**Kick-off: open fiber laser sheet cutter with exchange table**

Small job shops lose cutting hours while a sheet is unloaded and the next one is laid on. They need an open fiber laser cutting machine with two tables that change places, so that one sheet is cut while the other is handled. We plan 100 machines a year.

**Targets**
- Cutting field 1300 x 2500 mm; head lift at least 100 mm; head up to 5 kg.
- 1 m/s in both field directions, reached within 0.2 s. Contours true to 0.1 mm.
- 400 kg on each table. Tables change places within 20 s. Bowed sheets and tipped parts stand up to 35 mm above their supports and must pass.
- Floor space 8.0 x 2.5 m with everything pushed in. Mass at most 3.5 t.
- At least 0.35 m/s of air drawn down through the zone being cut.
- Scrap comes out at one long side, with both tables left in place.

**Given**
- Laser source, chiller, gas, console and extractor stand apart. The extractor draws 1500 m³/h through two hoses for 114 mm pipe.
- The source's fiber may not bend tighter than 200 mm where it moves, or 100 mm where it rests.
- Supply: 380 V three-phase with neutral, 16 A.
- The customer fences the machine, as it is an open class 4 laser. Even so, no finger may reach a driven gear (ISO 13857).

**Cost and making**
- Parts and labour at most 20,000 dollars, without the equipment that stands apart.
- We are a sheet-metal fabricator with a machine shop. There is money for one dedicated tool at most, and it must pay for itself within the first year. Grinding and hand fitting are our scarcest hours, so keep precise faces few.

**Design reasoning**

## What the brief loads

A loaded pallet weighs about 630 kg: 400 kg of sheet and an estimated 230 kg of pallet. That is 6.2 kN. Reaching 1 m/s in 0.2 s means 5 m/s². I allow 190 kg for the complete gantry, 40 kg of it carriage, so the gantry needs 950 N plus drag and the carriage 200 N.

The extractor gives 0.42 m³/s. Spread over the whole pallet, 2.79 x 1.42 m, that is only 0.11 m/s. The air must therefore be drawn in zones.

## Choosing the layout

| Question | Chosen | Alternative, and why it loses |
|---|---|---|
| Changing tables | In line, one passing under the other | Side by side, two 1.5 m pallets exceed the 2.5 m width. A turntable for both sweeps 4.2 m |
| Height change | Ramps climbed by the lower pallet | A lift needs a second drive for 6.2 kN, and guides: more cost |
| Long axis | Rack and servo on each side | A 3 m screw with a 22 mm core whirls near 460 rpm; with 25 mm lead it must turn at 2400 |
| Bed | Welded tube | A casting needs a pattern, and the one tool is better spent on the beam |
| Fume | Four bays with gates | One open trough gives 0.11 m/s |

## Two pallets in one lane

Slat tips lie 600 mm above the floor in the cutting position. The lower pallet drops 105 mm, which leaves 40 mm between its slats and the upper pallet's frame. The portal and the deck leave the same 40 mm.

Front and rear wheels of the lower pallet run in separate lanes, each with its own ramp, so the pallet climbs level. The ramp rises 105 mm in 470 mm: 6.2 kN x 105/470 = 1.4 kN, plus rolling drag. One chain loop pulls the two pallets opposite ways. The 1.5 kW gearmotor gives 166 N m / 48.25 mm = 3.44 kN at 350 mm/s.

The lower pallet is towed by a shuttle in which its tongue is free to rise. A tapered pin then sets the pallet along the bed, while flanged wheels on the far side set it across. The near wheels are plain, so the gauge needs no fitting.

The load path at 400 kg:
- **Slat bar:** an inner bar takes about 420 N of sheet and slats per 697 mm span: 420 x 0.697 / 8 = 37 N m. The 6 x 20 mm section left under the slots sees 92 MPa.
- **Pallet tie:** on each side an inner bar brings 420 N, 505 mm from the pallet's side tube, and an outer bar 260 N at 95 mm: 237 N m. The strips of 8 x 10 mm above and below a notch, 50 mm apart, see about 62 MPa.
- **Lower rear track:** the sheet's middle lies 122 mm ahead of the pallet's, so a front wheel takes 1.7 kN and a rear wheel 1.4 kN. Only the rear wheels cross the middle of the longest span, 1290 mm: 450 N m, or 90 MPa in a 12 x 50 mm bar.
- **Stub axle:** 1.7 kN x 14 mm on a 12 mm seat is 140 MPa.

## Moving the head

| Axis | Needs | Has |
|---|---|---|
| Along the bed | 950 N plus drag | 2 x 700 N continuous |
| Across | 200 N plus drag | 700 N |
| Up and down | about 100 N of weight | 700 N, with a brake |

Each rack drive is a 750 W servo on a 10:1 planetary reducer: 2.39 N m x 10 x 0.95 / 31.8 mm = 714 N, taken as 700 N. The pinion advances 200 mm a turn, so 1 m/s needs 3000 rpm at the motor. The reducer's 3 arcmin is 0.028 mm at the rack.

Size 25 rails carry the gantry, size 20 the carriage and size 15 the head. A 16 x 10 ball screw moves the head through 120 mm. At full speed the gantry holds ½ x 190 x 1² = 95 J, and each end buffer takes 100 J.

The beam is a four-cell aluminium section, about 200 x 235 mm without its ears. With I near 9.5 x 10⁷ mm⁴, ears included, and 1820 mm between seats, the carriage bends it 400 x 1820³ / (48 x 70,000 x 9.5 x 10⁷) = 0.008 mm.

## Air, slag and scrap

A duct runs under each side of the pallet. Sliding gates open its inlets in one bay of 697 mm at a time: 0.42 m³/s through 0.99 m² is 0.42 m/s. Renewable sloped shields cover ducts and gates. Funnels lead the slag into four carts, which roll out on the far side under the cable tray.

## Pieces and processes at 100 a year

| Pieces | Material | Process and what it asks |
|---|---|---|
| Bed, rear frame, pallet frames | S235 tube | Sawn and welded; the bed's rail and rack seats are ground after stress relief |
| End plates, ribs, slats, funnels | S235 | Laser-cut, some folded; flat outlines |
| Tracks and ramps | S355, 12 mm | Sawn or cut, welded |
| Wheels, axles | C45 | Turned |
| Gantry feet, carriage, Z unit | 6061-T6 | Milled from plate |
| Beam | 6063-T6 | Extruded, then only seats, soles and one dowel slot milled |
| Bed covers | DC01 | Cut, folded, painted |
| Carriage covers | 5052-H32 | Cut, folded, painted; light, because they move |
| Shuttle shoe | Brass C360 | Milled |

The beam takes the one tool. Its die replaces a long welded box and the work of straightening it. Rails, racks, reducers, servos, screw, chain, bellows, cable carriers, head and electrical units are bought.

## Lines and fiber

Three cable carriers lead from bed to gantry, carriage and head. The fiber lies outside their middle line, at radii of 207, 207 and 202 mm. Where it rests it is laid at 100 mm.

Drives, controllers and switchgear stand in a closed bay at the front, behind one hatch. Gas and water end in a separate box, open below, so that a leak falls away from them. The heaviest phase carries 5.5 + 2.8 + 4 = 12.3 A, and about 2 A more if the 24 V supply hangs on it too.

## Building and servicing it

1. Weld, relieve and grind the bed; join the rear frame and align the tracks before reaming the joint's dowel holes.
2. Fit chain, dampers, shields and pallets.
3. Fit electrics and bed covers, then rails, racks and gantry; set the mesh of each rack drive as it goes on.
4. Add carriage and head, lay the lines, and close bellows and covers.

Slats lift out of their slots. Oil reaches the long guides and racks from a pump; cross guides, cross rack, Z guides, ball screw and chain are greased by hand.

## Verdict on each target

The model that follows still lacks the sprocket covers, the half bays with their flaps and the fiber's shelves and formers asked for below. All hold up its release.

- **Field, lift, head:** met; 1300 x 2500 mm, 120 mm, 5 kg allowed.
- **Speed and acceleration:** met by calculation. With the carriage at one end of the beam, the nearer drive moves 75 + 34 kg and needs 550 N of its 700 N; the rest is for drag and rotors, with 2100 N at peak.
- **0.1 mm contours:** to be tested, once rack errors, mesh play and the flex of bed and drives at 5 m/s² have been worked out; the reducer alone takes 0.028 mm.
- **400 kg a table:** met by the stresses above; S235 yields at 235 MPa, S355 at 355, C45 at about 300.
- **Change within 20 s:** met by calculation; 3940 mm at 350 mm/s is 11.3 s, about 13 s with pin and ramps of speed. The creep at the end is to be tested.
- **35 mm over the supports:** met between the pallets; 40 mm over the whole field, less about 2 mm of sag in the loaded upper one. The deck has 5 mm to sag, and its sag has to be worked out. The plate for the locking pin hangs 6 mm lower, but beside the sheet.
- **Floor space:** met; 7.27 x 2.21 m of 8.0 x 2.5 m, over button boxes, beam caps and hose unions.
- **Mass:** met; 2.8 of 3.5 t, an estimate to be weighed.
- **Air:** 0.42 m/s with one bay open, against 0.35, but only if no air comes from the bays beside it. Missed where a cut along a bay's edge needs two bays open, 0.21 m/s. Each bay must be parted in the middle, with gates for each half, and the two halves nearest the cut opened: 0.99 m² again, so 0.42 m/s. That costs four partitions, four more valves, and sixteen shorter gates with cylinders in place of the eight, which fill their bays. How they fit has to be worked out: with two inlets fewer, a gate with its cylinder and stroke still takes 427 mm, and half a bay has 348. The lower pallet's way leaves at least 105 mm open over each partition, and only a sixth of the air is spare. At equal speed two such gaps, 0.15 m² each, take 23%, so flaps that the pallet can pass must close them, between the bays too; leakage and duct losses are to be tested.
- **Scrap at one side:** met; the carts roll 1.4 m out, below both pallets.
- **Fiber and supply:** met for the supply, about 14 of 16 A. The moving fiber is drawn at 202 mm, against 200, but can slip inward to 172 mm: shelves in the carriers must hold it. At rest the fiber is laid at 100 mm with no margin, so formers must keep its bends wider, and these are to be gauged on the first machine.
- **Finger guard:** met at the rack pinions; on the long racks the slits are 6 and 5 mm, 20 mm from the teeth, on the cross rack 7 mm at 28 mm; ISO 13857 asks for 10 and 20 mm. Missed at the pallet chain's two sprockets, which can be reached from above between pallet and side wall. They turn only while a button at a rear corner is held, but a second person can reach in meanwhile. Each must get a fixed cover, low enough for the upper pallet's hangers to pass over, 24 mm above the chain. How the covers close all round has to be worked out: they must leave room for the drive's shaft, the idler's travel and both runs of the chain, and still come off past the upper tracks.
- **Cost:** not costed; parts and hours must be priced against the 20,000 dollars before release. Racks, ramps, tube frames and one gearmotor for both pallets serve it.
- **One tool:** only the beam's die; its payback is not costed: its price must be set against a year's welded boxes.
- **Precise faces:** few; eight are ground, floor and shoulder of the bed's four seats.

Of the two dowels between carriage plate and saddle, 70 mm apart, one sits in a slot of the saddle: with two round holes, some pairs would need fitting by hand. For the same reason the beam has only one dowel at each end, the far one in a slot along the beam.

Still open: Hand greasing needs discipline, and its intervals must be worked out. The open layout is safe only inside the customer's fence, which he must confirm stops scattered laser light and trips the stop circuit.

design.py (build123d, millimetres) builds the pieces and their assembly, and ends with product, the parts list, where each made piece names the folder of its shop programs. Its other words: bodies: what moves as one, the first standing still; joins: how the copies of a body hold; joints: a tree, each at 0 in the pose drawn; couples: gears, screws, belts and cables; followers: pushed along until they touch; cables: drawn only; order: each copy with the way it comes from, and how far; show: about six seconds of the product at work; slings: cloth or cord fast to two bodies; carries: the load of its use; yearly: how many are made in a year; spec: the ratings, loads, sizes and flows of such a product; drives: what moves each axis; tools: tool points with their payload. Part 1 of 6:

FILE: design.py
"""Open fiber laser sheet cutter with an exchange table, field 1300 x 2500.

The machine's Y axis (gantry) runs along x, its X axis (carriage) along y. x = 0 is the joint between bed and rear frame.
"""

import math
from collections import namedtuple

from build123d import *


X, Y, Z = Vector(1, 0, 0), Vector(0, 1, 0), Vector(0, 0, 1)
NEAR, FAR = SIDES = (-1, 1)
CUT = Mode.SUBTRACT

# Threads: pitch, clearance hole, counterbore, washer
PITCH = {4: 0.7, 5: 0.8, 6: 1, 8: 1.25, 10: 1.5, 12: 1.75, 20: 2.5}
CLEAR = {4: 4.5, 5: 5.5, 6: 6.6, 8: 9, 10: 11, 12: 13.5}
COUNTERBORE = {4: 8, 5: 10, 6: 11, 8: 15, 10: 18}
WASHER_T, SUNK_HEAD = {8: 1.6, 10: 2, 12: 2.5}, 2.24  # an ISO 10642 head, in diameters
SWITCH_THREAD, UNION_THREAD = (12, 1), (20, 1.5)
CLINCH_HOLE, STANDOFF_HOLE, LEAD_IN = 6.4, 7.1, 0.5
DOWEL_D, DOWEL_L, RACK_DOWEL = 8, 24, (6, 36)
DOWEL_SLOT_L, DOWEL_SLOT_PLAY = 10, 0.04  # an ISO 2338 m6 pin slips between the flanks

# Covers
LENGTH, HALF_WIDTH, COVER_TOP, COVER_FOOT, COVER_DEPTH = 4000, 1000, 640, 100, 180
SHEET, THIN, THICK, STANDOFF_L = 2, 1.5, 3, 12
PROUD = STANDOFF_L - SHEET + THIN
PANEL_SEAM, PANEL_CREASE, PANEL_WAIST, PANEL_STEP, PANEL_FLANGE = 1876, 195, 255, (1232, 1290), 78
TRIM_TOP, TRIM_SIDE, TRIM_FRONT, TRIM_RADIUS = 505, (2950, 3185), (-217, -450), 12
STRIPE_Z, STRIPE_H, STRIPE_X, STRIPE_Y, STRIPE_SLANT = (243, 352), 55, 3257, -438, 30
BLUE_EDGE, PANEL_BEVEL = (60, -245), (76, 27)
TRIM_SIDE_STUDS, TRIM_FRONT_STUDS = [(3100, 425), (3200, 220), (3750, 428), (3750, 220), (3750, 325)], [(-330, 460), (-500, 150), (-930, 460), (-930, 150)]
BLUE_STUDS, HATCH, HATCH_SEAL = [(55, 580), (-180, 160), (930, 580), (930, 160)], [(105, 610), (890, 610), (890, 135), (-160, 135)], 12
PORTAL_W, PORTAL_TOP, PORTAL_LIP, PORTAL_FOOT = 188, 660, 20, 40
DECK_END, DECK_HALF, DECK_RIB, LEDGE = 840, 805, (40, 20, 2), (35, 35, 5)
SKIRT_SEAM, SKIRT_FOOT = -1745, 110

# Bed; tubes are (wide, high, wall)
BED_REAR, BED_FRONT = COVER_DEPTH, LENGTH - COVER_DEPTH
BED_MID, BED_L, WALL_Y, WALL_IN, WALL_OUT = LENGTH / 2, BED_FRONT - BED_REAR, 900, 840, 960
GIRDER, SILL = (120, 200, 10), (120, 80, 8)
CROSS, DUCT = (80, 160, 8), (120, 120, 5)
SILL_FOOT, SILL_TOP, GIRDER_FOOT, GIRDER_TOP, CROSS_TOP = 50, 130, 250, 450, 220
END_T, BULKHEAD_FOOT, BAY_FLOOR_Z, BAY_FLOOR_T = 12, 60, 100, 4
SLAT_PITCH, SLATS_A_BAY, BAYS = 41, 16, 4
BAY = SLAT_PITCH * (SLATS_A_BAY + 1)
INNER_X, SWAP = 2321, 3940  # the middle of the pallet in the bed, and the way to the outer one
OUTER_X = INNER_X - SWAP
STATIONS = [INNER_X + BAY * (k - BAYS / 2) for k in range(BAYS + 1)]
BAY_X = [x + BAY / 2 for x in STATIONS[:-1]]
END_CROSS_X, DUCT_Y, DUCT_CAP_T = 240, 600, 4
DUCT_TOP, PORT_D, INLET_D, INLET_PITCH = CROSS_TOP + DUCT[1], 104, 50, 120  # two ports pass 1500 m3/h at 25 m/s: 0.42 m/s down through one bay
PIPE_D, PIPE_WALL, PIPE_L, PIPE_SLANT, GASKET_T, GASKET_SQUEEZE = 114, 2, 3400, 3.5, 10, 3
PIPE_X, PIPE_Z, DUCT_Z = BED_REAR - GASKET_T + GASKET_SQUEEZE - DUCT_CAP_T, CROSS_TOP + PIPE_D / 2, DUCT_TOP - DUCT[1] / 2
GATE_X, GATE_W, GATE_STROKE, GATE_HOLES, GATE_PIN = (-228, 272), 90, INLET_PITCH // 2, range(-180, 181, INLET_PITCH), (180, 35)
DAMPER_X, DAMPER, DAMPER_SCREWS, DAMPER_HOSE = (-335, -235), (40, 26), [(-245, -15), (-245, 15)], (26, 24, 22)
EAVES_T, EAVES_W, EAVES_LEG, EAVES_PITCH, EAVES_RIDGE, EAVES_SCREW, RIB_Y = 4, 140, 78, 25, (62, 79), 30, (-52, 50)  # from the middle of a duct's top
FUNNEL_FOOT, FUNNEL_FLOOR, SHIELD, SHIELD_L = 218, (448, 2 * DUCT_Y - DUCT[0]), (80, 80, 10), 1056
DRAWER_W, DRAWER_L, DRAWER_H, DRAWER_Z, DRAWER_TRAVEL, RUNNER, RUNNER_L = 530, 1490, 78, 136, 1400, (50, 50, 5), 1380
ROLLER, ROLLER_STUD, ROLLER_Y, FRONT_ROLLER_X, WHEEL_BAR, DRAWER_STOP = (50, 20), (10, 7), -495, 200, ((-15, 175), 40, 8), (20, 20, 10)
ROLLER_GROOVE, DRAWER_GUIDE = (10, 7), (8, 6)
FOOT_PLATE, FOOT_PAD, GUSSET, GUSSET_PITCH = (120, 160, 20), 140, (35, 48, 10), 50
BED_FEET, BED_FOOT_Y = (-1690, 0, 1690), 915

# Rear frame
REAR_END, REAR_HALF, REAR_TOP, REAR_Y = -3178, 900, 460, 870
TOP_RAIL, LOW_RAIL, LEG, REAR_CROSS = (60, 120, 6), (60, 60, 4), (60, 100, 5), (100, 100, 6)
LEG_PITCH, REAR_FOOT_Y, FLANGE_T = 1290, 820, 10
LEG_X = [-3090 + LEG_PITCH * k for k in range(3)]
RAIL_END = BED_REAR - END_T - FLANGE_T
FLANGE_BOLTS, FLANGE_HOLE, FLANGE_DOWEL, CLIP_Y, CLIP_REACH = [(935, 360), (935, 420)], 16, (935, 390), 270, 28

# Pallets
PALLET_HALF, PALLET_Z, SLAT_TOP = 750, 535, 600
PALLET_SIDE, PALLET_END = (40, 60, 4), (80, 60, 4)
PALLET_IN, PALLET_L = PALLET_HALF - PALLET_SIDE[0], BAY * BAYS + 2 * PALLET_END[0]
BAR_Y, BAR_T, BAR_FOOT, BAR_TOP, SLAT_SEAT = (-615, -205, 205, 615), 6, 10, 50, 30
TIE_T, TIE_H, SLAT_T, SLAT_H, TOOTH_PITCH, TOOTH_H, SLAT_TEETH = 8, 60, 3, 48, 30, 14, 46
SLAT_X = [BAY * (bay - BAYS / 2) + SLAT_PITCH * k for bay in range(BAYS) for k in range(1, SLATS_A_BAY + 1)]
SHEET_STOP, SHEET_STOPS, END_SHEET_STOP_Y, SHEET_PLAY = (90, 25, 10), [(-6.5, NEAR), (23.5, NEAR), (10.5, FAR)], -400, 5  # slat pitches from the middle
HEADROOM = 40  # over the slats, in the portal and between the pallets: a 16 plate with 11 of bow, or a thin sheet with a tipped part
DECK_Z = SLAT_TOP + HEADROOM
HANGER_W, HANGER_T, HANGER_FOOT, HANGER_SCREWS, PAD = 110, 12, 430, 60, (32, 35)
UPPER_WHEEL_X = [-1156 + 840 * k for k in range(4)]

# Exchange gear: the lower pallet dips under the upper one and climbs back to cutting level
WHEEL_D, WHEEL_RIM, WHEEL_W, WHEEL_GROOVE, WHEEL_OFFSET, WHEEL_NECK = 60, 68, 22, 14, 14, 26
BEARING_BORE, BEARING_D, BEARING_W, BEARING_SPLIT = 12, 32, 15.9, 18.4  # 3201: its two rows bear the tilting moment of the flanges
BEARING_Z, CIRCLIP, CIRCLIP_GROOVE = -9, (28, 33.6, 1.2), (33.7, 1.3)  # DIN 472 32
AXLE_D, AXLE_PLAY, AXLE_HEAD, AXLE_THREAD, SPACER, AXLE_WASHER = 16, 0.02, (22, 2), (6, 11), (12.2, 18), (6.4, 17, 3)
TRACK_W, UPPER_TRACK_H, UPPER_TRACK_TOP, LOWER_TRACK_H = 12, 40, 460, 50
DIP, RAMP_L, RAMP_LAND, LOWER_WHEEL_X = SLAT_TOP + HEADROOM - PALLET_Z, 470, 70, 820
UPPER_Y = PALLET_HALF + PAD[0] - WHEEL_OFFSET
OUTER_LANE, INNER_LANE = PALLET_IN + WHEEL_OFFSET, PALLET_IN - HANGER_T - WHEEL_OFFSET
UPPER_AXLE_Z, LOWER_AXLE_Z = UPPER_TRACK_TOP + WHEEL_D / 2, CROSS_TOP + LOWER_TRACK_H + DIP + WHEEL_D / 2
BED_TRACK, REAR_TRACK = (174, 3760), (-2860, 173)
OUTER_REAR_TRACK, INNER_REAR_TRACK = (-1850, END_CROSS_X - 1), (-2520, END_CROSS_X - 1)
BED_BRACKETS, REAR_BRACKETS = [END_CROSS_X, *STATIONS], [-2820 + 730 * k for k in range(5)]
BRACKET_Z, BEARER_X, TIE_X, TIE_Y, TRACK_TIE = (342, 384), -2480, 222, (OUTER_LANE + INNER_LANE) / 2, (34, OUTER_LANE - INNER_LANE - TRACK_W, 20)
CHAIN_PITCH, CHAIN_W, CHAIN_H, ROLLER_D, SPROCKET_TEETH = 15.875, 19, 14.7, 10.16, 19  # ISO 606 10B
SPROCKET_R = 96.5 / 2
CHAIN_Y, CHAIN_Z, SPROCKET_X, CHAIN_SPAN = 815, 350, -2969, (744 - SPROCKET_TEETH) / 2 * CHAIN_PITCH  # 744 links, 388 of them between the lugs
IDLER_X, IDLER_SLIDE, IDLER_SLOT, IDLER_BOLT_X, IDLER_HUB_W = SPROCKET_X + CHAIN_SPAN, ((-205, 25), 50, 15), (-128, 126), (2660, 2705), 20
JACK_X, JACK_LUG, JACK_AXIS, JACK_L = 2545, (20, 30, 20), 9, 100
GEARMOTOR_Y, GEARMOTOR_BOLTS, BASE_T = 705, (110, 146), 20
GUIDE, GUIDE_LIP, GUIDE_FOOT, BED_GUIDE, REAR_GUIDE = (80, 20, 4), (12, 5), 270, (167, 2120), (-2050, 166)
GUIDE_MID, SPLICE_X, SPLICE, SPLICE_SCREWS = WALL_IN - GUIDE[0] / 2, (112, 232), (60, 10), [(125, -10), (150, -10)]
STRIP, BED_STRIP, REAR_STRIP = (20, 6), (174, 1900), (-2870, 173)
SHUTTLE_X, SHOE, SHOE_RIB, SHOE_LEAD, SHOE_SCREW_X = INNER_X + UPPER_WHEEL_X[1], (160, 69, 15), (-25, 2), 2, (-60, -20, 20, 60)
TONGUE, TONGUE_Y, DOG_T, LUG_L, LUG_SCREWS, LUG_EDGE = (60, 12, 204), 740, 10, 32, 16, 14
TONGUE_WAY, TONGUE_GUIDE = TONGUE[0] + 1, (25, 12, 90)
LUG_TOP = HANGER_FOOT - DOG_T - CHAIN_Z - SPROCKET_R
ARM_Z = CHAIN_Z - SPROCKET_R + LUG_TOP
LOCK_X, LOCK_Y, LOCK_Z, LOCK_D, LOCK_STROKE, LOCK_NOSE, LOCK_EARS, LOCK_WAY, LOCK_PLATE = 3775, 680, 460, 16, 25, (6, 14), 45, 24, (50, 40, 6)
BIG_BUFFER, REAR_BUFFER, SMALL_BUFFER = (40, 25, 8), (40, 15, 8), (20, 15, 6)  # across, long, stud
BUFFER_Y, STOP_POST, STOP_POST_Z = 500, (100, 20, 140), (12, 105)
SWITCH_TAB, TAB_HOLES, FRONT_TAB, REAR_TAB_X, REAR_TAB_Z = (130, 80, 8), (52, 110), (90, 462), (-2560, -2880), 380

# Profile guides, sizes 25, 20 and 15 of the usual high square series
Guide = namedtuple("Guide", "rail_w rail_h screw sink block_w block_l height holes thread depth grip")
GUIDE_Y = Guide(23, 22, 6, 9, 48, 84, 40, (35, 35), 6, 8, 13)
GUIDE_X = Guide(20, 17.5, 5, 8.5, 44, 77.5, 30, (36, 32), 5, 6, 11)
GUIDE_Z = Guide(15, 15, 4, 5.3, 34, 61.4, 28, (26, 26), 4, 5, 8)
RAIL_PITCH, Y_RAIL_L, X_RAIL_L, Z_RAIL_L = 60, 2980, 1556, 340  # 33, 44 and 1 to 2 of braking way beyond each end of the range
Y_RANGE, X_RANGE, Z_RANGE = (-500, 2000), (-650, 650), (-36, 84)  # the nozzle can follow a table that lies 11 low
RAIL_X, RAIL_Y, RAIL_SEAT, SEAT_L, SHOULDER, RELIEF = 2055, 860, (40, 19.5), 2970, 3.5, (3.4, 1)  # every rail and rack is pushed against a shoulder
RAIL_Z = GIRDER_TOP + RAIL_SEAT[1]
# The buffers meet gantry (95 J at full speed) and carriage (20 J) 8 past the range, and stop them within 25
Y_BUFFER, X_BUFFER, OVERRUN = (63, 40, 10), (30, 40, 8), 8
Y_STOP_Y, Y_STOP_Z, BUFFER_POST, Y_STRIKER, Y_STRIKER_SCREWS = 865, 540, (40, 50, 122), (40, 50, 40), 20
X_STOP_X, END_STOP, END_STOP_SCREWS, END_STOP_AXIS, X_STRIKER, X_STRIKER_SCREWS = -82, (55, 30, 35), (27, 45), 19, (212, 20, 25), 144

# Rack drives, module 2 helical, 200 mm a pinion turn
MODULE, PINION_TEETH, RACK_PITCH, RACK_SIZE, RACK_HOLE_Y, RACK_HOLE_PITCH = 2, 30, 20 / 3, 24, 8, 125
HELIX = math.acos(math.pi * MODULE / RACK_PITCH)
FLANK = math.atan(math.tan(math.radians(20)) / math.cos(HELIX))
PINION_R = RACK_PITCH * PINION_TEETH / 2 / math.pi
MESH = RACK_SIZE - MODULE + PINION_R  # from the rack's back to the pinion's axis
Y_RACK_L, X_RACK_L, RACK_X, RACK_Y, RACK_SEAT = 1000, 1500, 1990, 890, (22, 29.5)
RACK_Z = GIRDER_TOP + RACK_SEAT[1]
REDUCER_RATIO, REDUCER_L, REDUCER_PILOT, REDUCER_PCD, PINION_DROP = 10, 100, 60, 70, 50
Servo = namedtuple("Servo", "square length pilot pcd screw shaft shaft_l")
SERVO_750, SERVO_400 = Servo(80, 125, 70, 90, 6, 19, 35), Servo(60, 150, 50, 70, 5, 14, 30)
SERVO_FLANGE, MOTOR_PLATE_T, MOTOR_PLATE_Y, MOTOR_SLOTS, PINION_WAY = 8, 12, (-50, 40), (108, 54), 92
PINION_W, PINION_WASHER, HUB_SCREW_Z = 22, (28, 4), 80
PUSH_BAR, PUSH_BAR_Y, PUSH_BAR_SCREWS = (76, 12, 12), 49, 30

# Gantry; x from the middle of the beam
GANTRY_X, PLATE = 1410, 20
FOOT_Y, FOOT_W, FOOT_X, FOOT_Z = 910, 180, (-403, 125), RAIL_Z + GUIDE_Y.height
Y_BLOCK_X, Y_DRIVE_X, Y_SWITCH_Y = (-270, 60), -320, 935
Y_SWITCHES = [(FAR, 0, -240), (FAR, 1, -80), (NEAR, 0, -240)]  # side, end of the range, x; each side homes by itself, which squares the gantry
NIP_Y, NIP_FOOT, NIP_FLANGE, NIP_SCREWS = 998, 457, (220, 32), (180, 20)
CHEEK_X, CHEEK_T, CHEEK_EDGE, CHEEK_BOLTS, CHEEK_SCREW_Z = 113, 24, 1.5, 60, 700
BEAM_HALF, BEAM_Z, BEAM_TOP, BEAM_W, BEAM_EAR, BEAM_PAD = 1020, 725, 960, 200, 15, 2
BEAM_WALL, BEAM_SEAT_WALL, BEAM_RIB, BEAM_RIBS, VOID_RADIUS, TOP_SEAT, FRONT_SEAT = 9, 14, 5, (-10, 122), 5, (4, 75), (-18, 13)
TOP_RAIL_X, FRONT_RAIL_Z, X_RACK_X, X_BLOCK_Y, X_SWITCH_X, X_SWITCH_Y = 60, 820, 24, 45, -115, 45
BEAM_SOLES, BEAM_END_SCREWS, DRIVER_WAY = ((-130, -95), (95, 135)), [(-60, 951), (40, 951), (91, 780)], 20
CAP_X, CAP_Z, CAP_DEPTH, END_PLATE_T, CAP_SCREWS = (-175, 144), (725, 1025), 30, 10, 100
HOUSING_STEP, HOUSING_TOP, HOUSING_SCREW_X, LID_SCREW_X, GROMMET = -135, 865, (-385, -255), (-370, -180, 0), (-255, 870, 50)
GUARD_Z, GUARD_T, SWITCH_L, SWITCH_GAP, FLAG, FLAG_LEAD = 613, 3, 85, 2, 10, 10  # a flag is a steel screw head; it trips its switch 2 past the range
OILER, OIL_PORTS, OIL_WAY, OIL_DRIP = (-205, 880, 64), range(-18, 19, 9), (-160, 872, 22), (-168, 912)

# Carriage and Z unit; x from the middle of the beam
CARRIAGE_W, CARRIAGE_Z, CARRIAGE_REAR = 180, BEAM_TOP + GUIDE_X.height, -163
SADDLE_X, SADDLE_FOOT, SADDLE_BOLTS, SADDLE_DOWELS = BEAM_W / 2 + GUIDE_X.height, 775, (-70, 0, 70), 35
Z_BODY_X, Z_BODY_Z, Z_BODY_T, Z_CHANNEL, Z_RIB, Z_FLOOR = SADDLE_X + PLATE, (755, 1128), 50, 34, 64, 17
Z_BOLT_Y, Z_BOLT_Z, Z_DOWEL_Z, Z_SWITCH_Z = 77, (790, 880, 965), 922, 1040
Z_RAIL_Y, Z_RAIL_Z, Z_BLOCK_Z = 49, 942, (840, 995)
SCREW_X, SCREW_LEAD, SCREW_Z, NUT_Z, NUT_D, NUT_PCD = Z_BODY_X + 42, 10, (835, 1040), 932, 28, 38
NUT_BRACKET, NUT_SCREWS = (56, 40), (40, 20)
SUPPORT_Z, SUPPORT_SCREWS = 1057.5, (46, 13)  # BK12
COUPLING_Z, COUPLING_SCREWS = 1084, [(7, 4.5), (33, 7)]  # height, and how far from the axis the tip bears
SHELL_SCREW_Y, CABLE_WINDOW, BACK_WINDOW, ROOF_WINDOW = 60, (50, 1160), (80, 110), (45, 80)
ROOF_SCREWS = [(-150, 1060), (-150, 1250), (170, 1290)]
Z_PLATE_T, Z_PLATE_L, Z_PLATE_SCREW, Z_BUFFER_X, SHELL_SCREW_X = 12, 76, 22, 64, 35
SLIDE_X, SLIDE_T, SLIDE_W, SLIDE_Z, MAST_W = Z_BODY_X + Z_BODY_T + GUIDE_Z.height, 15, 180, (802, 1105, 1215), 70
HEAD_X, NOZZLE_Z, HEAD_Z, HEAD_SCREWS, FIBER_Z = SLIDE_X + SLIDE_T + 40, 625, 905, (94, 80), 1110
SHELL_HALF, SHELL_X, SHELL_FOOT, SHELL_TOP, ROOF_END = 103, (CARRIAGE_REAR - SHEET, 235), 720, 1305, 224
BLUE_X, BLUE_Z, BLUE_CHAMFER, THUMB_X, THUMB_Z = (210, 340), (715, 1315), 40, 222, (875, 1150)

# Bellows and cable carriers
PLEAT, Y_BELLOWS_Y, Y_BELLOWS_W, Y_BELLOWS_Z, Y_FRAME_T, X_FRAME_T = 20, 894, 172, (460, 610), 4, 6
Y_FRAME_SCREWS, Y_FRAME_EAR = [(FOOT_Y + side * 70, 630) for side in SIDES], (20, 7)  # in ears above the cloth
FRONT_BELLOWS, REAR_BELLOWS = (GANTRY_X + FOOT_X[1] + SHEET, BED_FRONT), (BED_REAR, GANTRY_X + FOOT_X[0] - SHEET)
X_BELLOWS_X, X_BELLOWS_Z, X_BELLOWS_L = (-155, 140), (752, 965, 1020), BEAM_HALF - SHELL_HALF - SHEET
X_FRAME_SCREWS = [(-120, 1010), (100, 1010), (130, 780)]
CARRIER_H, CARRIER_WALL, CARRIER_LINK, CARRIER_TONGUE = 45, 1.5, 50, 30
Carrier = namedtuple("Carrier", "width radius fixed moving walls")  # straight lengths; the wall that holds at each end, 1 outer, -1 inner
Y_CARRIER, X_CARRIER, Z_CARRIER = Carrier(100, 200, 1020, 270, (1, -1)), Carrier(90, 200, 340, 340, (1, 1)), Carrier(70, 190, 70, 220, (-1, -1))
TRAY_X, TRAY_L, TRAY_W, TRAY_Z, TRAY_SCREWS, TRAY_SCREW_Z = (520, 2140), 1619, 175, 255, (130, 810, 1490), 303
Y_LOOP, X_LOOP, Z_LOOP = (810, 1065, TRAY_Z + THICK + CARRIER_H / 2 + Y_CARRIER.radius), (GANTRY_X - 217, -300, 1110.5), (GANTRY_X + 75.5, 0, 1420)
FIBER_CLIP, FIBER_REACH = (TRAY_L - 15, 131), 14
BEAM_TRAY_HALF, BEAM_TRAY_W, BEAM_TRAY_Z, BEAM_TRAY_SCREWS, BEAM_TRAY_SCREW_Z = 820, 195, 885, range(-720, 721, 360), 866
PANEL_PITCH, FAR_PANEL_FOOT, FLAG_WAY, KICK_SCREW_X, SILL_SCREW_Z = 364, 330, 19, (410, 1110, 1810), 105
PANEL_SCREW_X, PANEL_SCREW_Y, DECK_SCREW_X, DECK_SCREW_Y = [BED_REAR + PANEL_PITCH * (k + 0.5) for k in range(10)], 935, (240, 515, 790), 822
Y_FLAGS = [(GANTRY_X + x + Y_RANGE[end] + SIDES[end] * FLAG_LEAD, side * Y_SWITCH_Y) for side, end, x in Y_SWITCHES]
X_FLAGS = [end + side * (X_SWITCH_Y + FLAG_LEAD) for side, end in zip(SIDES, X_RANGE)]
Z_FLAGS = [(side * Z_BOLT_Y, Z_SWITCH_Z - end - side * FLAG_LEAD) for side, end in zip(SIDES, Z_RANGE)]
FLAG_X, X_STOP_Y = [x for x, y in Y_FLAGS if y > 0], X_RANGE[1] + X_STRIKER[0] / 2 + OVERRUN + X_BUFFER[1]

# The bay before the bulkhead holds only electrics, in two rows behind the hatch: places along y, height of the foot, width, height, depth, sockets
Device = namedtuple("Device", "ys z w h d sockets")
BAY_BACK, UPPER_ROW, LOWER_ROW, UNIT_TAB, CHASE_Y = BED_FRONT + END_T, 430, 200, 12, 605
UNITS = {"Earth terminal": Device([845], UPPER_ROW, 80, 30, 25, 2), "Main breaker": Device([760], UPPER_ROW, 72, 90, 75, 3), "Contactor": Device([680, 615], UPPER_ROW, 45, 85, 110, 4),
         "Servo drive": Device([535, 450, 365], UPPER_ROW, 65, 160, 150, 6), "Z servo drive": Device([285], UPPER_ROW, 50, 160, 150, 6), "Inverter": Device([195], UPPER_ROW, 90, 160, 140, 4),
         "Power supply": Device([750], LOWER_ROW, 63, 125, 115, 4), "Safety relay": Device([670], LOWER_ROW, 45, 100, 121, 10),
         "Motion controller": Device([375], LOWER_ROW, 385, 120, 50, 19), "Height controller": Device([90], LOWER_ROW, 110, 120, 60, 2)}
INLET_Y, INLET_T, INLET_Z, INLET_W, MAIN_SWITCH, SWITCH_SHAFT, STOP_BUTTON = 991, 6, (235, 637), 160, (40, 600), 6, (105, 600)
# Mains, console and laser source each have a socket of another size, so that no plug fits a wrong one: place, thread, pitch
INLETS = {"Supply socket": ((40, 520), 20, 1.5), "Console socket": ((105, 520), 16, 1.5), "Source socket": ((105, 460), 12, 1)}
COVER_SCREW_Y, COVER_SCREW_Z, LEAD_WAY = (-900, -300, 300, 900), (130, 210), (-130, 280, 32)
EARTH_SCREW, PORTAL_BUTTON, BUTTON_THREAD, BUTTON_HOLE = (3915, 170), (85, 600), (22, 1.5), 22.3  # IEC 60947-5-1 D22
BOX, BOX_Y, BOX_SCREWS = (120, 72, 54), 720, 140
ENTRY_X, ENTRY_Z, ENTRY_TOP_ROW, ENTRY_WINDOW, ENTRY_SCREWS = 72, 288, 303, (96, 46), (104, 62)
LANES, CROSS_LANES, LAYERS, FIBER_R = range(40, -41, -10), range(-30, 31, 12), (-7, 7), 100
FAN, FAN_SCREWS, FAN_WAY, FILTER_T, VENTS = (120, 25), 105, 116, 10, [(80, -80), (80, 900)]  # in and out

# Gas and water end in a box on the far girder, oil in a pump at its other end, and the air valves hang behind the bulkhead
GAS_BOX_X, GAS_BOX_Y, GAS_BOX_FOOT, GAS_BOX_T = (3095, 3815), WALL_OUT + TRAY_W, 335, 4
UNION_X, UNION_Z, UNION_L = range(3520, 3761, 60), 395, 16  # oxygen, nitrogen, air, water in and out
VALVE_X, VALVES, VALVE_SCREWS = 3300, (200, 70, 70), 160
VALVE_INLETS, VALVE_OUTLETS = [(108, -56, z) for z in (-20, 0, 20)], [(x, -36, -43) for x in (-60, 0, 60)]  # under it: cutting gas, lead, working air
MANIFOLD = Device([0], UPPER_ROW, 150, 50, 40, 7)
PUMP_X, PUMP, PUMP_TOP, PUMP_SCREWS, PUMP_PORTS = 265, (150, 130, 175), 280, 100, (17, 40)


# Patterns

def row(count, pitch):
    return [pitch * (k - (count - 1) / 2) for k in range(count)]


def corners(w, h, u=0, v=0):
    """Clockwise from the top left."""
    return [(u - w / 2, v + h / 2), (u + w / 2, v + h / 2), (u + w / 2, v - h / 2), (u - w / 2, v - h / 2)]


def between(us, vs):
    return corners(us[1] - us[0], vs[1] - vs[0], sum(us) / 2, sum(vs) / 2)


def bolt_circle(pcd, u=0, v=0):
    return corners(pcd / math.sqrt(2), pcd / math.sqrt(2), u, v)


def rail_holes(length):
    return row(length // RAIL_PITCH + 1, RAIL_PITCH)


def rack_holes(length):
    return row(length // RACK_HOLE_PITCH, RACK_HOLE_PITCH)


def skirt_holes(length):
    return row(4, round(length / 3) - 100)


def sockets(unit):
    """Under the case, in one or two rows along its longer side."""
    rows = math.ceil(20 * unit.sockets / max(unit.w, unit.d))
    return [(unit.d / 2 + j, k) if unit.w > unit.d else (unit.d / 2 + k, j) for j in row(rows, 20) for k in row(unit.sockets // rows, 20)]


def strap_holes(unit):
    return -2 * UNIT_TAB, unit.h + UNIT_TAB


def span(ends):
    return ends[1] - ends[0]


def about(size):
    return -size / 2, size / 2


# Features

def level(z):
    return Plane.XY.offset(z)


def side_plane(y):
    """Sketched in x and z; it faces -y."""
    return Plane.XZ.offset(-y)


def end_plane(x):
    """Sketched in y and z; it faces +x."""
    return Plane.YZ.offset(x)


def block(xs, ys, zs, mode=Mode.ADD):
    with Locations((sum(xs) / 2, sum(ys) / 2, sum(zs) / 2)):
        Box(abs(span(xs)), abs(span(ys)), abs(span(zs)), mode=mode)


def rods(points, way, d, length, mode=Mode.ADD):
    with Locations(*[Plane(p, z_dir=way) for p in points]):
        Cylinder(d / 2, length, align=(Align.CENTER, Align.CENTER, Align.MIN), mode=mode)


def cones(points, way, d, length):
    with Locations(*[Plane(p, z_dir=way) for p in points]):
        Cone(d / 2, 0, length, align=(Align.CENTER, Align.CENTER, Align.MIN), mode=CUT)


def drill(points, way, d, depth):
    rods(points, way, d, depth, CUT)


def blind(points, way, d, depth):
    """A hole that ends in the point of a 118 degree drill."""
    drill(points, way, d, depth)
    cones([Vector(p) + way * depth for p in points], way, d, d / 2 / math.tan(math.radians(59)))


def tap(points, way, size, depth):
    """A blind thread, with three pitches of core hole under it."""
    blind(points, way, round(size - PITCH[size] + 0.01, 1), depth + 3 * PITCH[size])
    drill(points, way, size, depth)


def counterbore(points, way, size, sink, depth):
    drill(points, way, CLEAR[size], depth)
    drill(points, way, COUNTERBORE[size], sink)


def countersink(points, way, size, depth):
    drill(points, way, CLEAR[size], depth)
    cones(points, way, SUNK_HEAD * size, SUNK_HEAD * size / 2)


def ream(points, way, d, depth):
    """An H7 bore with its lead-in."""
    drill(points, way, d, depth)
    cones(points, way, d + 2 * LEAD_IN, d / 2 + LEAD_IN)


def dowel_holes(points, way):
    blind(points, way, DOWEL_D - 0.2, DOWEL_L / 2 + 2)
    ream(points, way, DOWEL_D, DOWEL_L / 2 + 1)


def prism(plane, outline, depth, mode=Mode.ADD, radius=0):
    with BuildSketch(plane) as sketch:
        Polygon(*outline, align=None)
        if radius:
            fillet(sketch.vertices(), radius)
    extrude(sketch.sketch, depth, dir=plane.z_dir, mode=mode)


def slots(plane, points, length, width, depth, turn=0):
    with BuildSketch(plane) as sketch:
        with Locations(*points):
            SlotOverall(length, width, rotation=turn)
    extrude(sketch.sketch, depth, dir=plane.z_dir, mode=CUT)


def turned(profile, mode=Mode.ADD):
    """A profile of (radius, z), revolved about z."""
    with BuildSketch(Plane.XZ) as sketch:
        Polygon(*profile, align=None)
    revolve(sketch.sketch, Axis.Z, mode=mode)


def hexagon(z, across, height, mode=Mode.ADD):
    with BuildSketch(level(z)) as sketch:
        RegularPolygon(across / 2, 6, major_radius=False)
    extrude(sketch.sketch, height, mode=mode)


def corner_radius(section):
    return 1.5 * section[2]


def box_tube(section, length):
    """Along x, centred."""
    w, h, wall = section
    with BuildSketch(Plane.YZ) as sketch:
        RectangleRounded(w, h, corner_radius(section))
        RectangleRounded(w - 2 * wall, h - 2 * wall, corner_radius(section) - wall, mode=CUT)
    extrude(sketch.sketch, length / 2, both=True)


def angle_bar(section, length):
    """Along x, centred, with its corner on the axis."""
    w, h, wall = section
    prism(end_plane(-length / 2), [(0, 0), (w, 0), (w, wall), (wall, wall), (wall, h), (0, h)], length)


def setback(t, angle):
    """From the sharp corner of the sketched face to the start of a bend of one thickness' radius."""
    return (2 * t if angle > 0 else t) * math.tan(math.radians(abs(angle) / 2))


def fold(edge, t, angle, length, flare=(0, 0), radius=None):
    """A bend and a flange on edge = (plane, a, b), to the left of a to b; a positive angle folds toward the plane's normal. Gives the flange's far edge."""
    plane, a, b = edge
    a, b = plane.from_local_coords(a), plane.from_local_coords(b)
    along, width, radius = (b - a).normalized(), (b - a).length, radius or t
    centre = a + plane.z_dir * (t + radius if angle > 0 else -radius)
    with BuildSketch(Plane(a, along, along.cross(plane.z_dir))) as section:
        Rectangle(width, t, align=(Align.MIN, Align.MIN))
    revolve(section.sketch, Axis(centre, along if angle > 0 else -along), abs(angle))
    hinge = Axis((0, 0, 0), along)
    leaf = Plane(centre + (a - centre).rotate(hinge, angle), along, plane.z_dir.rotate(hinge, angle))
    tip = [(-flare[0], length), (width + flare[1], length)]
    prism(leaf, [(0, 0), *tip, (width, 0)], t)
    return leaf, *tip


def panel(plane, outline, t, flanges):
    """Sheet to a clockwise outline of outer sizes. flanges: {edge number: depth or (depth, angle, flare)}. Gives their far edges."""
    flanges = {k: f if isinstance(f, tuple) else (f, 90, (0, 0)) for k, f in flanges.items()}
    count, points = len(outline), [Vector(p) for p in outline]
    ways = [(points[(k + 1) % count] - points[k]).normalized() for k in range(count)]
    backs = [setback(t, flanges[k][1]) if k in flanges else 0 for k in range(count)]
    flat = [points[k] + (ways[k] * backs[k - 1] - ways[k - 1] * backs[k]) / ways[k].cross(ways[k - 1]).Z for k in range(count)]
    prism(plane, [(p.X, p.Y) for p in flat], t)
    tips = {}
    for k, (depth, angle, flare) in flanges.items():
        reliefs = [t / 2 + 2 * depth * max(0, -ways[k].dot(ways[j])) if j in flanges else 0 for j in ((k - 1) % count, (k + 1) % count)]  # wider at a sharp corner
        a, b = flat[k] + ways[k] * reliefs[0], flat[(k + 1) % count] - ways[k] * reliefs[1]
        tips[k] = fold((plane, a, b), t, angle, depth - backs[k], flare)
    return tips


# Bed

def make_girder():
    """It serves both sides; +y is outward. The holes in its walls take trays, oil pump and idler on the far side."""
    top, wall = GIRDER[1] / 2, GIRDER[0] / 2
    hung = [x + k for x in TRAY_X for k in TRAY_SCREWS] + [PUMP_X + k for k in about(PUMP_SCREWS)]
    with BuildPart() as part:
        box_tube(GIRDER, BED_L)
        drill([(x - BED_MID, PANEL_SCREW_Y - WALL_Y, top) for x in PANEL_SCREW_X], -Z, 6, GIRDER[2])
        drill([(x - BED_MID, Y_SWITCH_Y - WALL_Y, top) for x in FLAG_X], -Z, FLAG, GIRDER[2])
        drill([(x - BED_MID, wall, TRAY_SCREW_Z - GIRDER_TOP + top) for x in hung], -Y, 6, GIRDER[2])
        drill([(x - BED_MID, -wall, CHAIN_Z - GIRDER_TOP + top) for x in IDLER_BOLT_X], Y, 10, GIRDER[2])
    return part.part


def make_sill():
    with BuildPart() as part:
        box_tube(SILL, BED_L)
        drill([(x, BED_FOOT_Y - WALL_Y, -SILL[1] / 2) for x in BED_FEET], Z, 24, SILL[2])
        drill([(BED_MID - x, SILL[0] / 2, SILL_SCREW_Z - SILL_FOOT - SILL[1] / 2) for x in KICK_SCREW_X], -Y, 6, SILL[2])
    return part.part


def vented_tube(section, length):
    # A frame tube with a vent for welding in its underside
    with BuildPart() as part:
        box_tube(section, length)
        drill([(0, 0, -section[1] / 2)], Z, 7, section[2])
    return part.part


def make_post():
    return vented_tube(SILL, GIRDER_FOOT - SILL_TOP)


def make_cross_member():
    return vented_tube(CROSS, 2 * WALL_IN)


def make_end_cross_member():
    """The rear frame's lower tracks are bolted down on it."""
    with BuildPart() as part:
        box_tube(CROSS, 2 * WALL_IN)
        drill([(side * TIE_Y, END_CROSS_X - TIE_X, CROSS[1] / 2) for side in SIDES], -Z, 8, CROSS[2])
    return part.part


def make_fume_duct():
    """Each bay has four inlets in its top, under a damper gate."""
    length = BED_L - DUCT_CAP_T
    bays, top = [x - BED_FRONT + length / 2 for x in BAY_X], DUCT[1] / 2
    with BuildPart() as part:
        box_tube(DUCT, length)
        drill([(x + k + GATE_STROKE, 0, top) for x in bays for k in GATE_HOLES], -Z, INLET_D, DUCT[2])
        drill([(x + u, y, top) for x in bays for u, y in DAMPER_SCREWS], -Z, 5, DUCT[2])
        drill([(x + GATE_PIN[0], GATE_PIN[1], top) for x in bays], -Z, 6, DUCT[2])
    return part.part


def make_damper_gate():
    # Drawn shut; its cylinder opens it while the head cuts over its bay
    (rear, front), half = GATE_X, GATE_W / 2
    with BuildPart() as part:
        panel(level(0), [(rear, 15), (rear + 25, half), (front, half), (front, -half), (rear + 25, -half), (rear, -15)], SHEET, {5: 22})
        drill([(x, 0, 0) for x in GATE_HOLES], Z, INLET_D, SHEET)
        slots(level(0), [(GATE_PIN[0] - GATE_STROKE / 2, GATE_PIN[1])], GATE_STROKE + 12, 8.5, SHEET)
        drill([(rear, 0, DAMPER[1] / 2)], X, CLEAR[5], SHEET)
    return part.part


EAVES = Pos(0, *EAVES_RIDGE) * Rot(EAVES_PITCH, 0, 0)  # the top face of a duct shield, from its ridge


def make_duct_shield():
    # A wearing part: it roofs duct and dampers against the spent beam and sheds slag into the funnels; its slots let it grow with heat
    with BuildPart() as part:
        panel(Plane((0, 0, 0), X, -Z), between(about(BAY * BAYS + 40), (0, EAVES_W)), EAVES_T, {2: (EAVES_LEG, 90 + EAVES_PITCH, (0, 0))})
        slots(level(-EAVES_T), [(x - INNER_X, -EAVES_SCREW) for x in STATIONS], 14, CLEAR[6], EAVES_T)
    return part.part


def make_shield_rib():
    # Carries the duct shield and parts the bays under it; the dampers' hoses pass through
    under = Plane(EAVES).offset(-EAVES_T)
    with BuildPart() as part:
        block(about(END_T), RIB_Y, (0, EAVES_RIDGE[1]))
        split(bisect_by=under, keep=Keep.BOTTOM)
        drill([(-END_T / 2, *DAMPER_HOSE[:2])], X, DAMPER_HOSE[2], END_T)
        tap([under.from_local_coords((0, -EAVES_SCREW))], -under.z_dir, 6, 10)
    return part.part


def make_duct_cap():
    with BuildPart() as part:
        prism(end_plane(0), corners(*DUCT[:2]), DUCT_CAP_T, radius=corner_radius(DUCT))
        drill([(0, 0, 0)], X, PORT_D, DUCT_CAP_T)
    return part.part


PALLET_MID = PALLET_Z + PALLET_END[1] / 2


def make_bulkhead():
    # Closes the front of the bed; buffers, lock and air valves are behind it, the electrics before it
    edge, top = HALF_WIDTH - SHEET, COVER_TOP - SHEET
    half = [(edge, top), (edge, COVER_FOOT), (WALL_OUT - 5, COVER_FOOT), (WALL_OUT - 5, BULKHEAD_FOOT)]
    with BuildPart() as part:
        prism(end_plane(0), half + [(2 - y, z) for y, z in half[::-1]], END_T, radius=5)  # 2 of play in the cover on the near side
        drill([(0, y, unit.z + z) for unit in (*UNITS.values(), MANIFOLD) for y in unit.ys for z in strap_holes(unit)], X, 5, END_T)
        drill([(0, side * y, z) for side in SIDES for y, z in Y_FRAME_SCREWS], X, 5, END_T)
        drill([(0, LOCK_Y + side * LOCK_EARS, LOCK_Z) for side in SIDES], X, 6, END_T)
        drill([(0, side * BUFFER_Y, PALLET_MID) for side in SIDES], X, BIG_BUFFER[2], END_T)
        drill([(0, *LEAD_WAY[:2])], X, LEAD_WAY[2], END_T)
        tap([(END_T / 2, y, top) for y in COVER_SCREW_Y], -Z, 5, 10)
        tap([(END_T / 2, edge, z) for z in COVER_SCREW_Z], -Y, 5, 10)
    return part.part


PORTAL_SCREW_Y = (850, 950)
LEG_SCREW_Z = [(PORTAL_FOOT + PORTAL_TOP - SHEET) / 2 + k for k in row(2, 460)]


def make_wall_end_plate():
    """Closes a side wall at the rear and takes rear frame, portal and bellows; y from the wall's middle, outward."""
    edge, top, step = HALF_WIDTH - SHEET, PORTAL_TOP - SHEET, Y_BELLOWS_Y - Y_BELLOWS_W / 2
    outline = [(step, top), (edge, top), (edge, SILL_FOOT), (WALL_IN, SILL_FOOT), (WALL_IN, Y_BELLOWS_Z[0]), (step, Y_BELLOWS_Z[0])]
    with BuildPart() as part:
        prism(end_plane(-END_T / 2), [(y - WALL_Y, z) for y, z in outline], END_T, radius=3)
        drill([(-END_T / 2, y - WALL_Y, z) for y, z in Y_FRAME_SCREWS], X, 5, END_T)
        drill([(-END_T / 2, y - WALL_Y, z) for y, z in FLANGE_BOLTS], X, 12, END_T)
        ream([(-END_T / 2, FLANGE_DOWEL[0] - WALL_Y, FLANGE_DOWEL[1])], X, DOWEL_D, END_T)
        tap([(0, y - WALL_Y, top) for y in PORTAL_SCREW_Y], -Z, 5, 10)
        tap([(0, edge - WALL_Y, z) for z in LEG_SCREW_Z], -Y, 5, 10)
    return part.part


RAIL_STEP, RACK_STEP = (-RAIL_SEAT[0] / 2, GUIDE_Y.rail_w / 2), (4 - RACK_SEAT[0] / 2, RACK_SEAT[0] / 2)  # across each seat, beside its shoulder


def guide_seat(section, step):
    # Floor and shoulder are ground, and the holes tapped, once the bed is welded and stress-relieved; +y is outward
    (w, h), (wall, free) = section, sorted(step, key=abs)
    block(about(SEAT_L), about(w), (0, h + SHOULDER))
    block(about(SEAT_L), step, (h, h + SHOULDER), CUT)
    block(about(SEAT_L), (wall, wall + math.copysign(RELIEF[0], free)), (h - RELIEF[1], h), CUT)


def make_rail_seat():
    with BuildPart() as part:
        guide_seat(RAIL_SEAT, RAIL_STEP)
        drill([(x, 0, 0) for x in rail_holes(Y_RAIL_L)], Z, 6, RAIL_SEAT[1])
    return part.part


def make_rack_seat():
    y = RACK_STEP[0] + RACK_HOLE_Y
    with BuildPart() as part:
        guide_seat(RACK_SEAT, RACK_STEP)
        tap([(x, y, RACK_SEAT[1]) for x in rack_holes(3 * Y_RACK_L)], -Z, 6, 11)
        ream([(x, y, RACK_SEAT[1]) for x in row(3, Y_RACK_L)], -Z, RACK_DOWEL[0], RACK_SEAT[1])
    return part.part


def make_buffer_post():
    # Stands on the girder beyond a Y rail, under the bellows
    t, w, h = BUFFER_POST
    with BuildPart() as part:
        block((0, t), about(w), (0, h))
        tap([(0, 0, Y_STOP_Z - GIRDER_TOP)], X, Y_BUFFER[2], 15)
    return part.part


def make_foot_plate():
    with BuildPart() as part:
        prism(level(0), corners(*FOOT_PLATE[:2]), FOOT_PLATE[2])
        drill([(0, 0, 0)], Z, 20, FOOT_PLATE[2])
    return part.part


def make_foot_gusset():
    w, h, t = GUSSET
    with BuildPart() as part:
        prism(end_plane(-t / 2), [(0, 0), (0, h), (t, h), (w, t), (w, 0)], t)
    return part.part


def make_slag_funnel():
    # A trough between the fume ducts, which are its two other walls
    slope = (DUCT_TOP - THICK - FUNNEL_FOOT) * math.sqrt(2)
    with BuildPart() as part:
        panel(level(0), corners(*FUNNEL_FLOOR), THICK, {k: (slope, 45, (0, 0)) for k in (1, 3)})
        prism(level(0), corners(FUNNEL_FLOOR[0] - 70, FUNNEL_FLOOR[1] - 70), THICK, CUT, radius=20)
    return part.part


def make_heat_shield():
    # A wearing part: a loose ridge over the edges of two funnels
    with BuildPart() as part:
        angle_bar(SHIELD, SHIELD_L)
    return part.part


def make_drawer_runner():
    with BuildPart() as part:
        angle_bar(RUNNER, RUNNER_L)
    return part.part


def make_drawer_guide():
    # Lies in the groove of one rear wheel; the other runs free, so that the bay's width does not matter
    return flat_bar((-ROLLER[0] / 2, DRAWER_TRAVEL + ROLLER[0] / 10), *DRAWER_GUIDE)


def make_deck_ledge():
    # Bears a leg of the deck along its whole length
    with BuildPart() as part:
        angle_bar(LEDGE, 2 * (DECK_END - DECK_SCREW_X[1]))
        drill([(x - DECK_SCREW_X[1], WALL_IN - DECK_SCREW_Y, 0) for x in DECK_SCREW_X], Z, 6, LEDGE[2])
    return part.part


def make_scrap_drawer():
    # A cart: its rear wheels run on the runners, 13 clear of the cross members, and its front wheels on the floor
    with BuildPart() as part:
        panel(level(0), between(about(DRAWER_W), (-DRAWER_L, 0)), SHEET, {k: DRAWER_H for k in range(4)})
    return part.part


def make_drawer_front():
    # It shuts against two posts
    with BuildPart() as part:
        prism(side_plane(THICK), between(about(BAY - 22), (0, 118)), THICK, radius=5)
        slots(side_plane(THICK), [(0, 95)], 140, 26, THICK)
    return part.part


def make_wheel_bar():
    """The origin is on the wheel's axis, in the face that its stud seats on."""
    ends, w, t = WHEEL_BAR
    with BuildPart() as part:
        block(ends, about(w), (-t, 0))
        drill([(0, 0, 0)], -Z, ROLLER_STUD[0], t)
    return part.part


def make_drawer_stop():
    # Keeps a drawer's rear wheel on the sill; the drawer is lifted over it to come out
    return flat_bar(about(DRAWER_STOP[0]), *DRAWER_STOP[1:])


def make_inlet_plate():
    # Closes the notch in the cover's far end, so that the cover comes off past switches, plugs and lines
    with BuildPart() as part:
        prism(side_plane(INLET_T), between((0, INLET_W), INLET_Z), INLET_T)
        for (x, z), size, _ in INLETS.values():
            drill([(x, 0, z)], Y, size, INLET_T)
        drill([(x, 0, z) for x, z in (MAIN_SWITCH, STOP_BUTTON)], Y, BUTTON_HOLE, INLET_T)
        prism(side_plane(INLET_T), corners(*ENTRY_WINDOW, ENTRY_X, ENTRY_Z), INLET_T, CUT, radius=4)
        drill([(x, 0, z) for x, z in corners(*ENTRY_SCREWS, ENTRY_X, ENTRY_Z)], Y, CLEAR[5], INLET_T)
    return part.part


def make_bay_floor():
    # Reaches to 1 from the cover all round; air comes in and goes out through filters
    half = HALF_WIDTH - SHEET - 1
    with BuildPart() as part:
        prism(level(0), between((0, COVER_DEPTH - END_T - SHEET - 1), (-half, half)), BAY_FLOOR_T, radius=3)
        drill([(x, y, 0) for x, y in VENTS], Z, FAN_WAY, BAY_FLOOR_T)
        drill([(x, y, 0) for vent in VENTS for x, y in corners(FAN_SCREWS, FAN_SCREWS, *vent)], Z, CLEAR[4], BAY_FLOOR_T)
    return part.part


def make_gas_box():
    # Holds gas valves and water unions outside the bay; it is open below, so that a leak falls away. The origin is level with the unions
    rear = GAS_BOX_X[0]
    with BuildPart() as part:
        panel(side_plane(0), between((0, span(GAS_BOX_X)), (GAS_BOX_FOOT - UNION_Z, GIRDER_TOP - UNION_Z)), GAS_BOX_T, {k: GAS_BOX_Y - WALL_OUT for k in (1, 3)})
        drill([(x - rear, 0, 0) for x in UNION_X], -Y, UNION_THREAD[0] + 0.5, GAS_BOX_T)
        drill([(VALVE_X + x - rear, 0, 0) for x in about(VALVE_SCREWS)], -Y, CLEAR[6], GAS_BOX_T)
    return part.part


# Rear frame

SKIRTS = {"Long skirt": (SKIRT_SEAM + 1, -1), "Short skirt": (REAR_END, SKIRT_SEAM - 1)}
BOX_HOLES = [side * BOX_Y + y for side in SIDES for y in about(BOX_SCREWS)]


def make_top_rail():
    middle = (REAR_END + RAIL_END) / 2
    with BuildPart() as part:
        box_tube(TOP_RAIL, RAIL_END - REAR_END)
        drill([(sum(ends) / 2 + x - middle, 0, TOP_RAIL[1] / 2) for ends in SKIRTS.values() for x in skirt_holes(span(ends))], -Z, 6, TOP_RAIL[2])
    return part.part


def make_end_rail():
    with BuildPart() as part:
        box_tube(TOP_RAIL, 2 * WALL_IN)
        drill([(x, 0, TOP_RAIL[1] / 2) for x in skirt_holes(2 * REAR_HALF)], -Z, 6, TOP_RAIL[2])
        drill([(y, TOP_RAIL[0] / 2, 0) for y in BOX_HOLES], -Y, 5, TOP_RAIL[2])
    return part.part


def make_low_rail():
    return vented_tube(LOW_RAIL, LEG_PITCH - LEG[1])


def make_leg():
    return vented_tube(LEG, REAR_TOP - TOP_RAIL[1] - SILL_FOOT)


def make_rear_cross_member():
    with BuildPart() as part:
        box_tube(REAR_CROSS, 2 * WALL_IN)
        drill([(CLIP_Y, 0, REAR_CROSS[1] / 2)], -Z, 6, REAR_CROSS[2])  # for a cable clip; it vents the tube in welding
    return part.part


def make_exhaust_pipe():
    # It slants inward to pass the gearmotor; a flange on its mitred end presses on the duct's gasket
    with BuildPart() as part:
        rods([(-PIPE_L, 0, 0)], X, PIPE_D, PIPE_L + 10)
        drill([(-PIPE_L, 0, 0)], X, PIPE_D - 2 * PIPE_WALL, PIPE_L + 10)
        split(bisect_by=Plane((0, 0, 0), z_dir=X.rotate(Axis.Z, -PIPE_SLANT)), keep=Keep.BOTTOM)
    return part.part

def make_frame_flange():
    # Its wide holes let the upper tracks be set in line; then the dowel's hole is reamed through both frames
    middle = REAR_TOP - TOP_RAIL[1] / 2
    with BuildPart() as part:
        prism(end_plane(-FLANGE_T / 2), between((-TOP_RAIL[0] / 2, 90), about(TOP_RAIL[1] + 20)), FLANGE_T, radius=5)
        drill([(-FLANGE_T / 2, y - REAR_Y, z - middle) for y, z in FLANGE_BOLTS], X, FLANGE_HOLE, FLANGE_T)
        ream([(-FLANGE_T / 2, FLANGE_DOWEL[0] - REAR_Y, FLANGE_DOWEL[1] - middle)], X, DOWEL_D, FLANGE_T)
    return part.part


def make_stop_post():
    """One buffer for each deck."""
    w, t, h = STOP_POST
    with BuildPart() as part:
        block((-t, 0), about(w), (0, h))
        drill([(0, 0, z) for z in STOP_POST_Z], -X, BIG_BUFFER[2], t)
    return part.part


# Tracks and exchange gear

def flat_bar(ends, w, h):
    with BuildPart() as part:
        block((0, span(ends)), about(w), (0, h))
    return part.part


def make_upper_bed_track():
    return flat_bar(BED_TRACK, TRACK_W, UPPER_TRACK_H)


def make_upper_rear_track():
    return flat_bar(REAR_TRACK, TRACK_W, UPPER_TRACK_H)


def make_outer_rear_track():
    return flat_bar(OUTER_REAR_TRACK, TRACK_W, LOWER_TRACK_H)


def make_inner_rear_track():
    return flat_bar(INNER_REAR_TRACK, TRACK_W, LOWER_TRACK_H)


def make_track_tie():
    # Joins the free ends of two rear tracks; its wide hole lets them be set in line with the bed's
    length, w, h = TRACK_TIE
    with BuildPart() as part:
        block(about(length), about(w), (0, h))
        drill([(0, 0, 0)], Z, CLEAR[10], h)
    return part.part


def make_switch_tab():
    # Holds a switch upright under a pallet, so that an overrun passes over it
    length, w, h = SWITCH_TAB
    with BuildPart() as part:
        block((0, length), about(w), (0, h))
        drill([(x, 0, 0) for x in TAB_HOLES], Z, SWITCH_THREAD[0], h)
    return part.part


def make_bed_chain_strip():
    return flat_bar(BED_STRIP, *STRIP)


def make_rear_chain_strip():
    return flat_bar(REAR_STRIP, *STRIP)


def ramp_track(wheel_x, end_x):
    # Front and rear wheels have a lane each, so that the pallet climbs level
    crest, end, top = wheel_x - RAMP_LAND - END_CROSS_X, end_x - END_CROSS_X, LOWER_TRACK_H + DIP
    with BuildPart() as part:
        with BuildSketch(side_plane(0)) as sketch:
            Polygon((0, 0), (end, 0), (end, top), (crest, top), (crest - RAMP_L, LOWER_TRACK_H), (0, LOWER_TRACK_H), align=None)
            fillet(sketch.vertices().filter_by_position(Axis.X, 1, end - 1), 300)
        extrude(amount=TRACK_W / 2, both=True)
    return part.part


def make_outer_ramp_track():
    return ramp_track(INNER_X + LOWER_WHEEL_X, INNER_X + LOWER_WHEEL_X + 60)


def make_inner_ramp_track():
    return ramp_track(INNER_X - LOWER_WHEEL_X, STATIONS[1] + 25)


def make_track_bracket():
    # It reaches in from the wall between the two runs of the chain
    reach, low, high = WALL_IN - UPPER_Y + TRACK_W / 2, span(BRACKET_Z), UPPER_TRACK_TOP - UPPER_TRACK_H - BRACKET_Z[0]
    with BuildPart() as part:
        prism(end_plane(-END_T / 2), [(0, 0), (0, low), (28 - reach, low), (TRACK_W - reach, high), (-reach, high), (-reach, 20), (20 - reach, 0)], END_T)
    return part.part


def shuttle_guide(ends):
    w, h, wall = GUIDE
    block((0, span(ends)), about(w), (0, h))
    block((0, span(ends)), about(w - 2 * wall), (wall, h), CUT)


def make_bed_shuttle_guide():
    with BuildPart() as part:
        shuttle_guide(BED_GUIDE)
    return part.part


def make_rear_shuttle_guide():
    with BuildPart() as part:
        shuttle_guide(REAR_GUIDE)
        countersink([(x - REAR_GUIDE[0], y, GUIDE[2]) for x, y in SPLICE_SCREWS], -Z, 6, GUIDE[2])
    return part.part


def guide_lip(ends):
    # Lies on a wall of the guide and holds the shoe down, with 1 of play; its ends are bevelled underneath
    (w, h), length = GUIDE_LIP, span(ends)
    with BuildPart() as part:
        prism(side_plane(w / 2), [(0, h), (length, h), (length - h, 0), (h, 0)], w)
    return part.part


def make_bed_guide_lip():
    return guide_lip(BED_GUIDE)


def make_rear_guide_lip():
    return guide_lip(REAR_GUIDE)


def make_guide_splice():
    # Welded under the bed's guide; the rear guide is screwed down on it, so that their floors lie level. Its holes are spotted through
    w, h = SPLICE
    with BuildPart() as part:
        block((0, span(SPLICE_X)), about(w), (-h, 0))
        drill([(x - SPLICE_X[0], y, 0) for x, y in SPLICE_SCREWS], -Z, 6, h)
    return part.part


SHOE_H = ARM_Z - GUIDE_FOOT - GUIDE[2]


def make_shuttle_shoe():
    # Its foot slides under the guide's lips, with 1.5 of play a side; its rib rises beside the chain's lower run
    length, w, foot = SHOE
    with BuildPart() as part:
        prism(level(0), corners(length, w), foot, radius=6)
        chamfer(part.faces().sort_by(Axis.Z)[0].edges(), SHOE_LEAD)
        block(about(length), SHOE_RIB, (foot, SHOE_H))
        tap([(x, sum(SHOE_RIB) / 2, SHOE_H) for x in SHOE_SCREW_X], -Z, 6, 17)
    return part.part


def make_shuttle_arm():
    # Screwed to the lug on the chain's lower run; the pallet's tongue rises and falls in its window. Its screws are sunk, and it passes 8 under the brackets
    half, eye, rib = SHOE[0] / 2, TONGUE_Y - CHAIN_Y, [GUIDE_MID + y - CHAIN_Y for y in SHOE_RIB]
    with BuildPart() as part:
        prism(level(0), [(-half, LUG_EDGE), (half, LUG_EDGE), (half, rib[0]), (62, eye - 22), (-62, eye - 22), (-half, rib[0])], DOG_T, radius=4)
        prism(level(0), corners(TONGUE_WAY, TONGUE[1] + 8, 0, eye), DOG_T, CUT)
        countersink([(x, 0, DOG_T) for x in about(LUG_SCREWS)] + [(x, sum(rib) / 2, DOG_T) for x in SHOE_SCREW_X], -Z, 6, DOG_T)
    return part.part


def make_tongue_guide():
    # Two stand on the shuttle arm, before and behind the tongue
    return flat_bar((0, TONGUE_GUIDE[0]), *TONGUE_GUIDE[1:])


def make_chain_dog():
    # Ties the upper pallet to the lug on the chain's upper run
    with BuildPart() as part:
        prism(level(0), between(about(90), (PALLET_HALF + PAD[0] - CHAIN_Y, LUG_EDGE)), DOG_T, radius=4)
        countersink([(x, 0, DOG_T) for x in about(LUG_SCREWS)], -Z, 6, DOG_T)
    return part.part


def make_gearmotor_base():
    with BuildPart() as part:
        block((LEG_X[0] - SPROCKET_X - 25, 85), about(180), (0, BASE_T))
        drill([(x, y, 0) for x, y in corners(*GEARMOTOR_BOLTS)], Z, 10, BASE_T)
    return part.part


def make_idler_slide():
    # Carries the idler along the girder's wall: 10 back to close the chain, 60 forward to take up wear, more than six links' worth
    ends, w, t = IDLER_SLIDE
    with BuildPart() as part:
        block(ends, about(w), (0, t))
        slots(level(0), [(IDLER_SLOT[0], 0)], IDLER_SLOT[1], CLEAR[10], t)
        drill([(0, 0, 0)], Z, 12, t)
    return part.part


def make_jack_lug():
    # Its screw pushes the idler's slide and bears the chain's pull
    length, w, h = JACK_LUG
    with BuildPart() as part:
        block((0, length), about(w), (0, h))
        drill([(0, 0, JACK_AXIS)], X, 10, length)
    return part.part


# Pallets

def make_pallet_side():
    with BuildPart() as part:
        box_tube(PALLET_SIDE, PALLET_L)
    return part.part
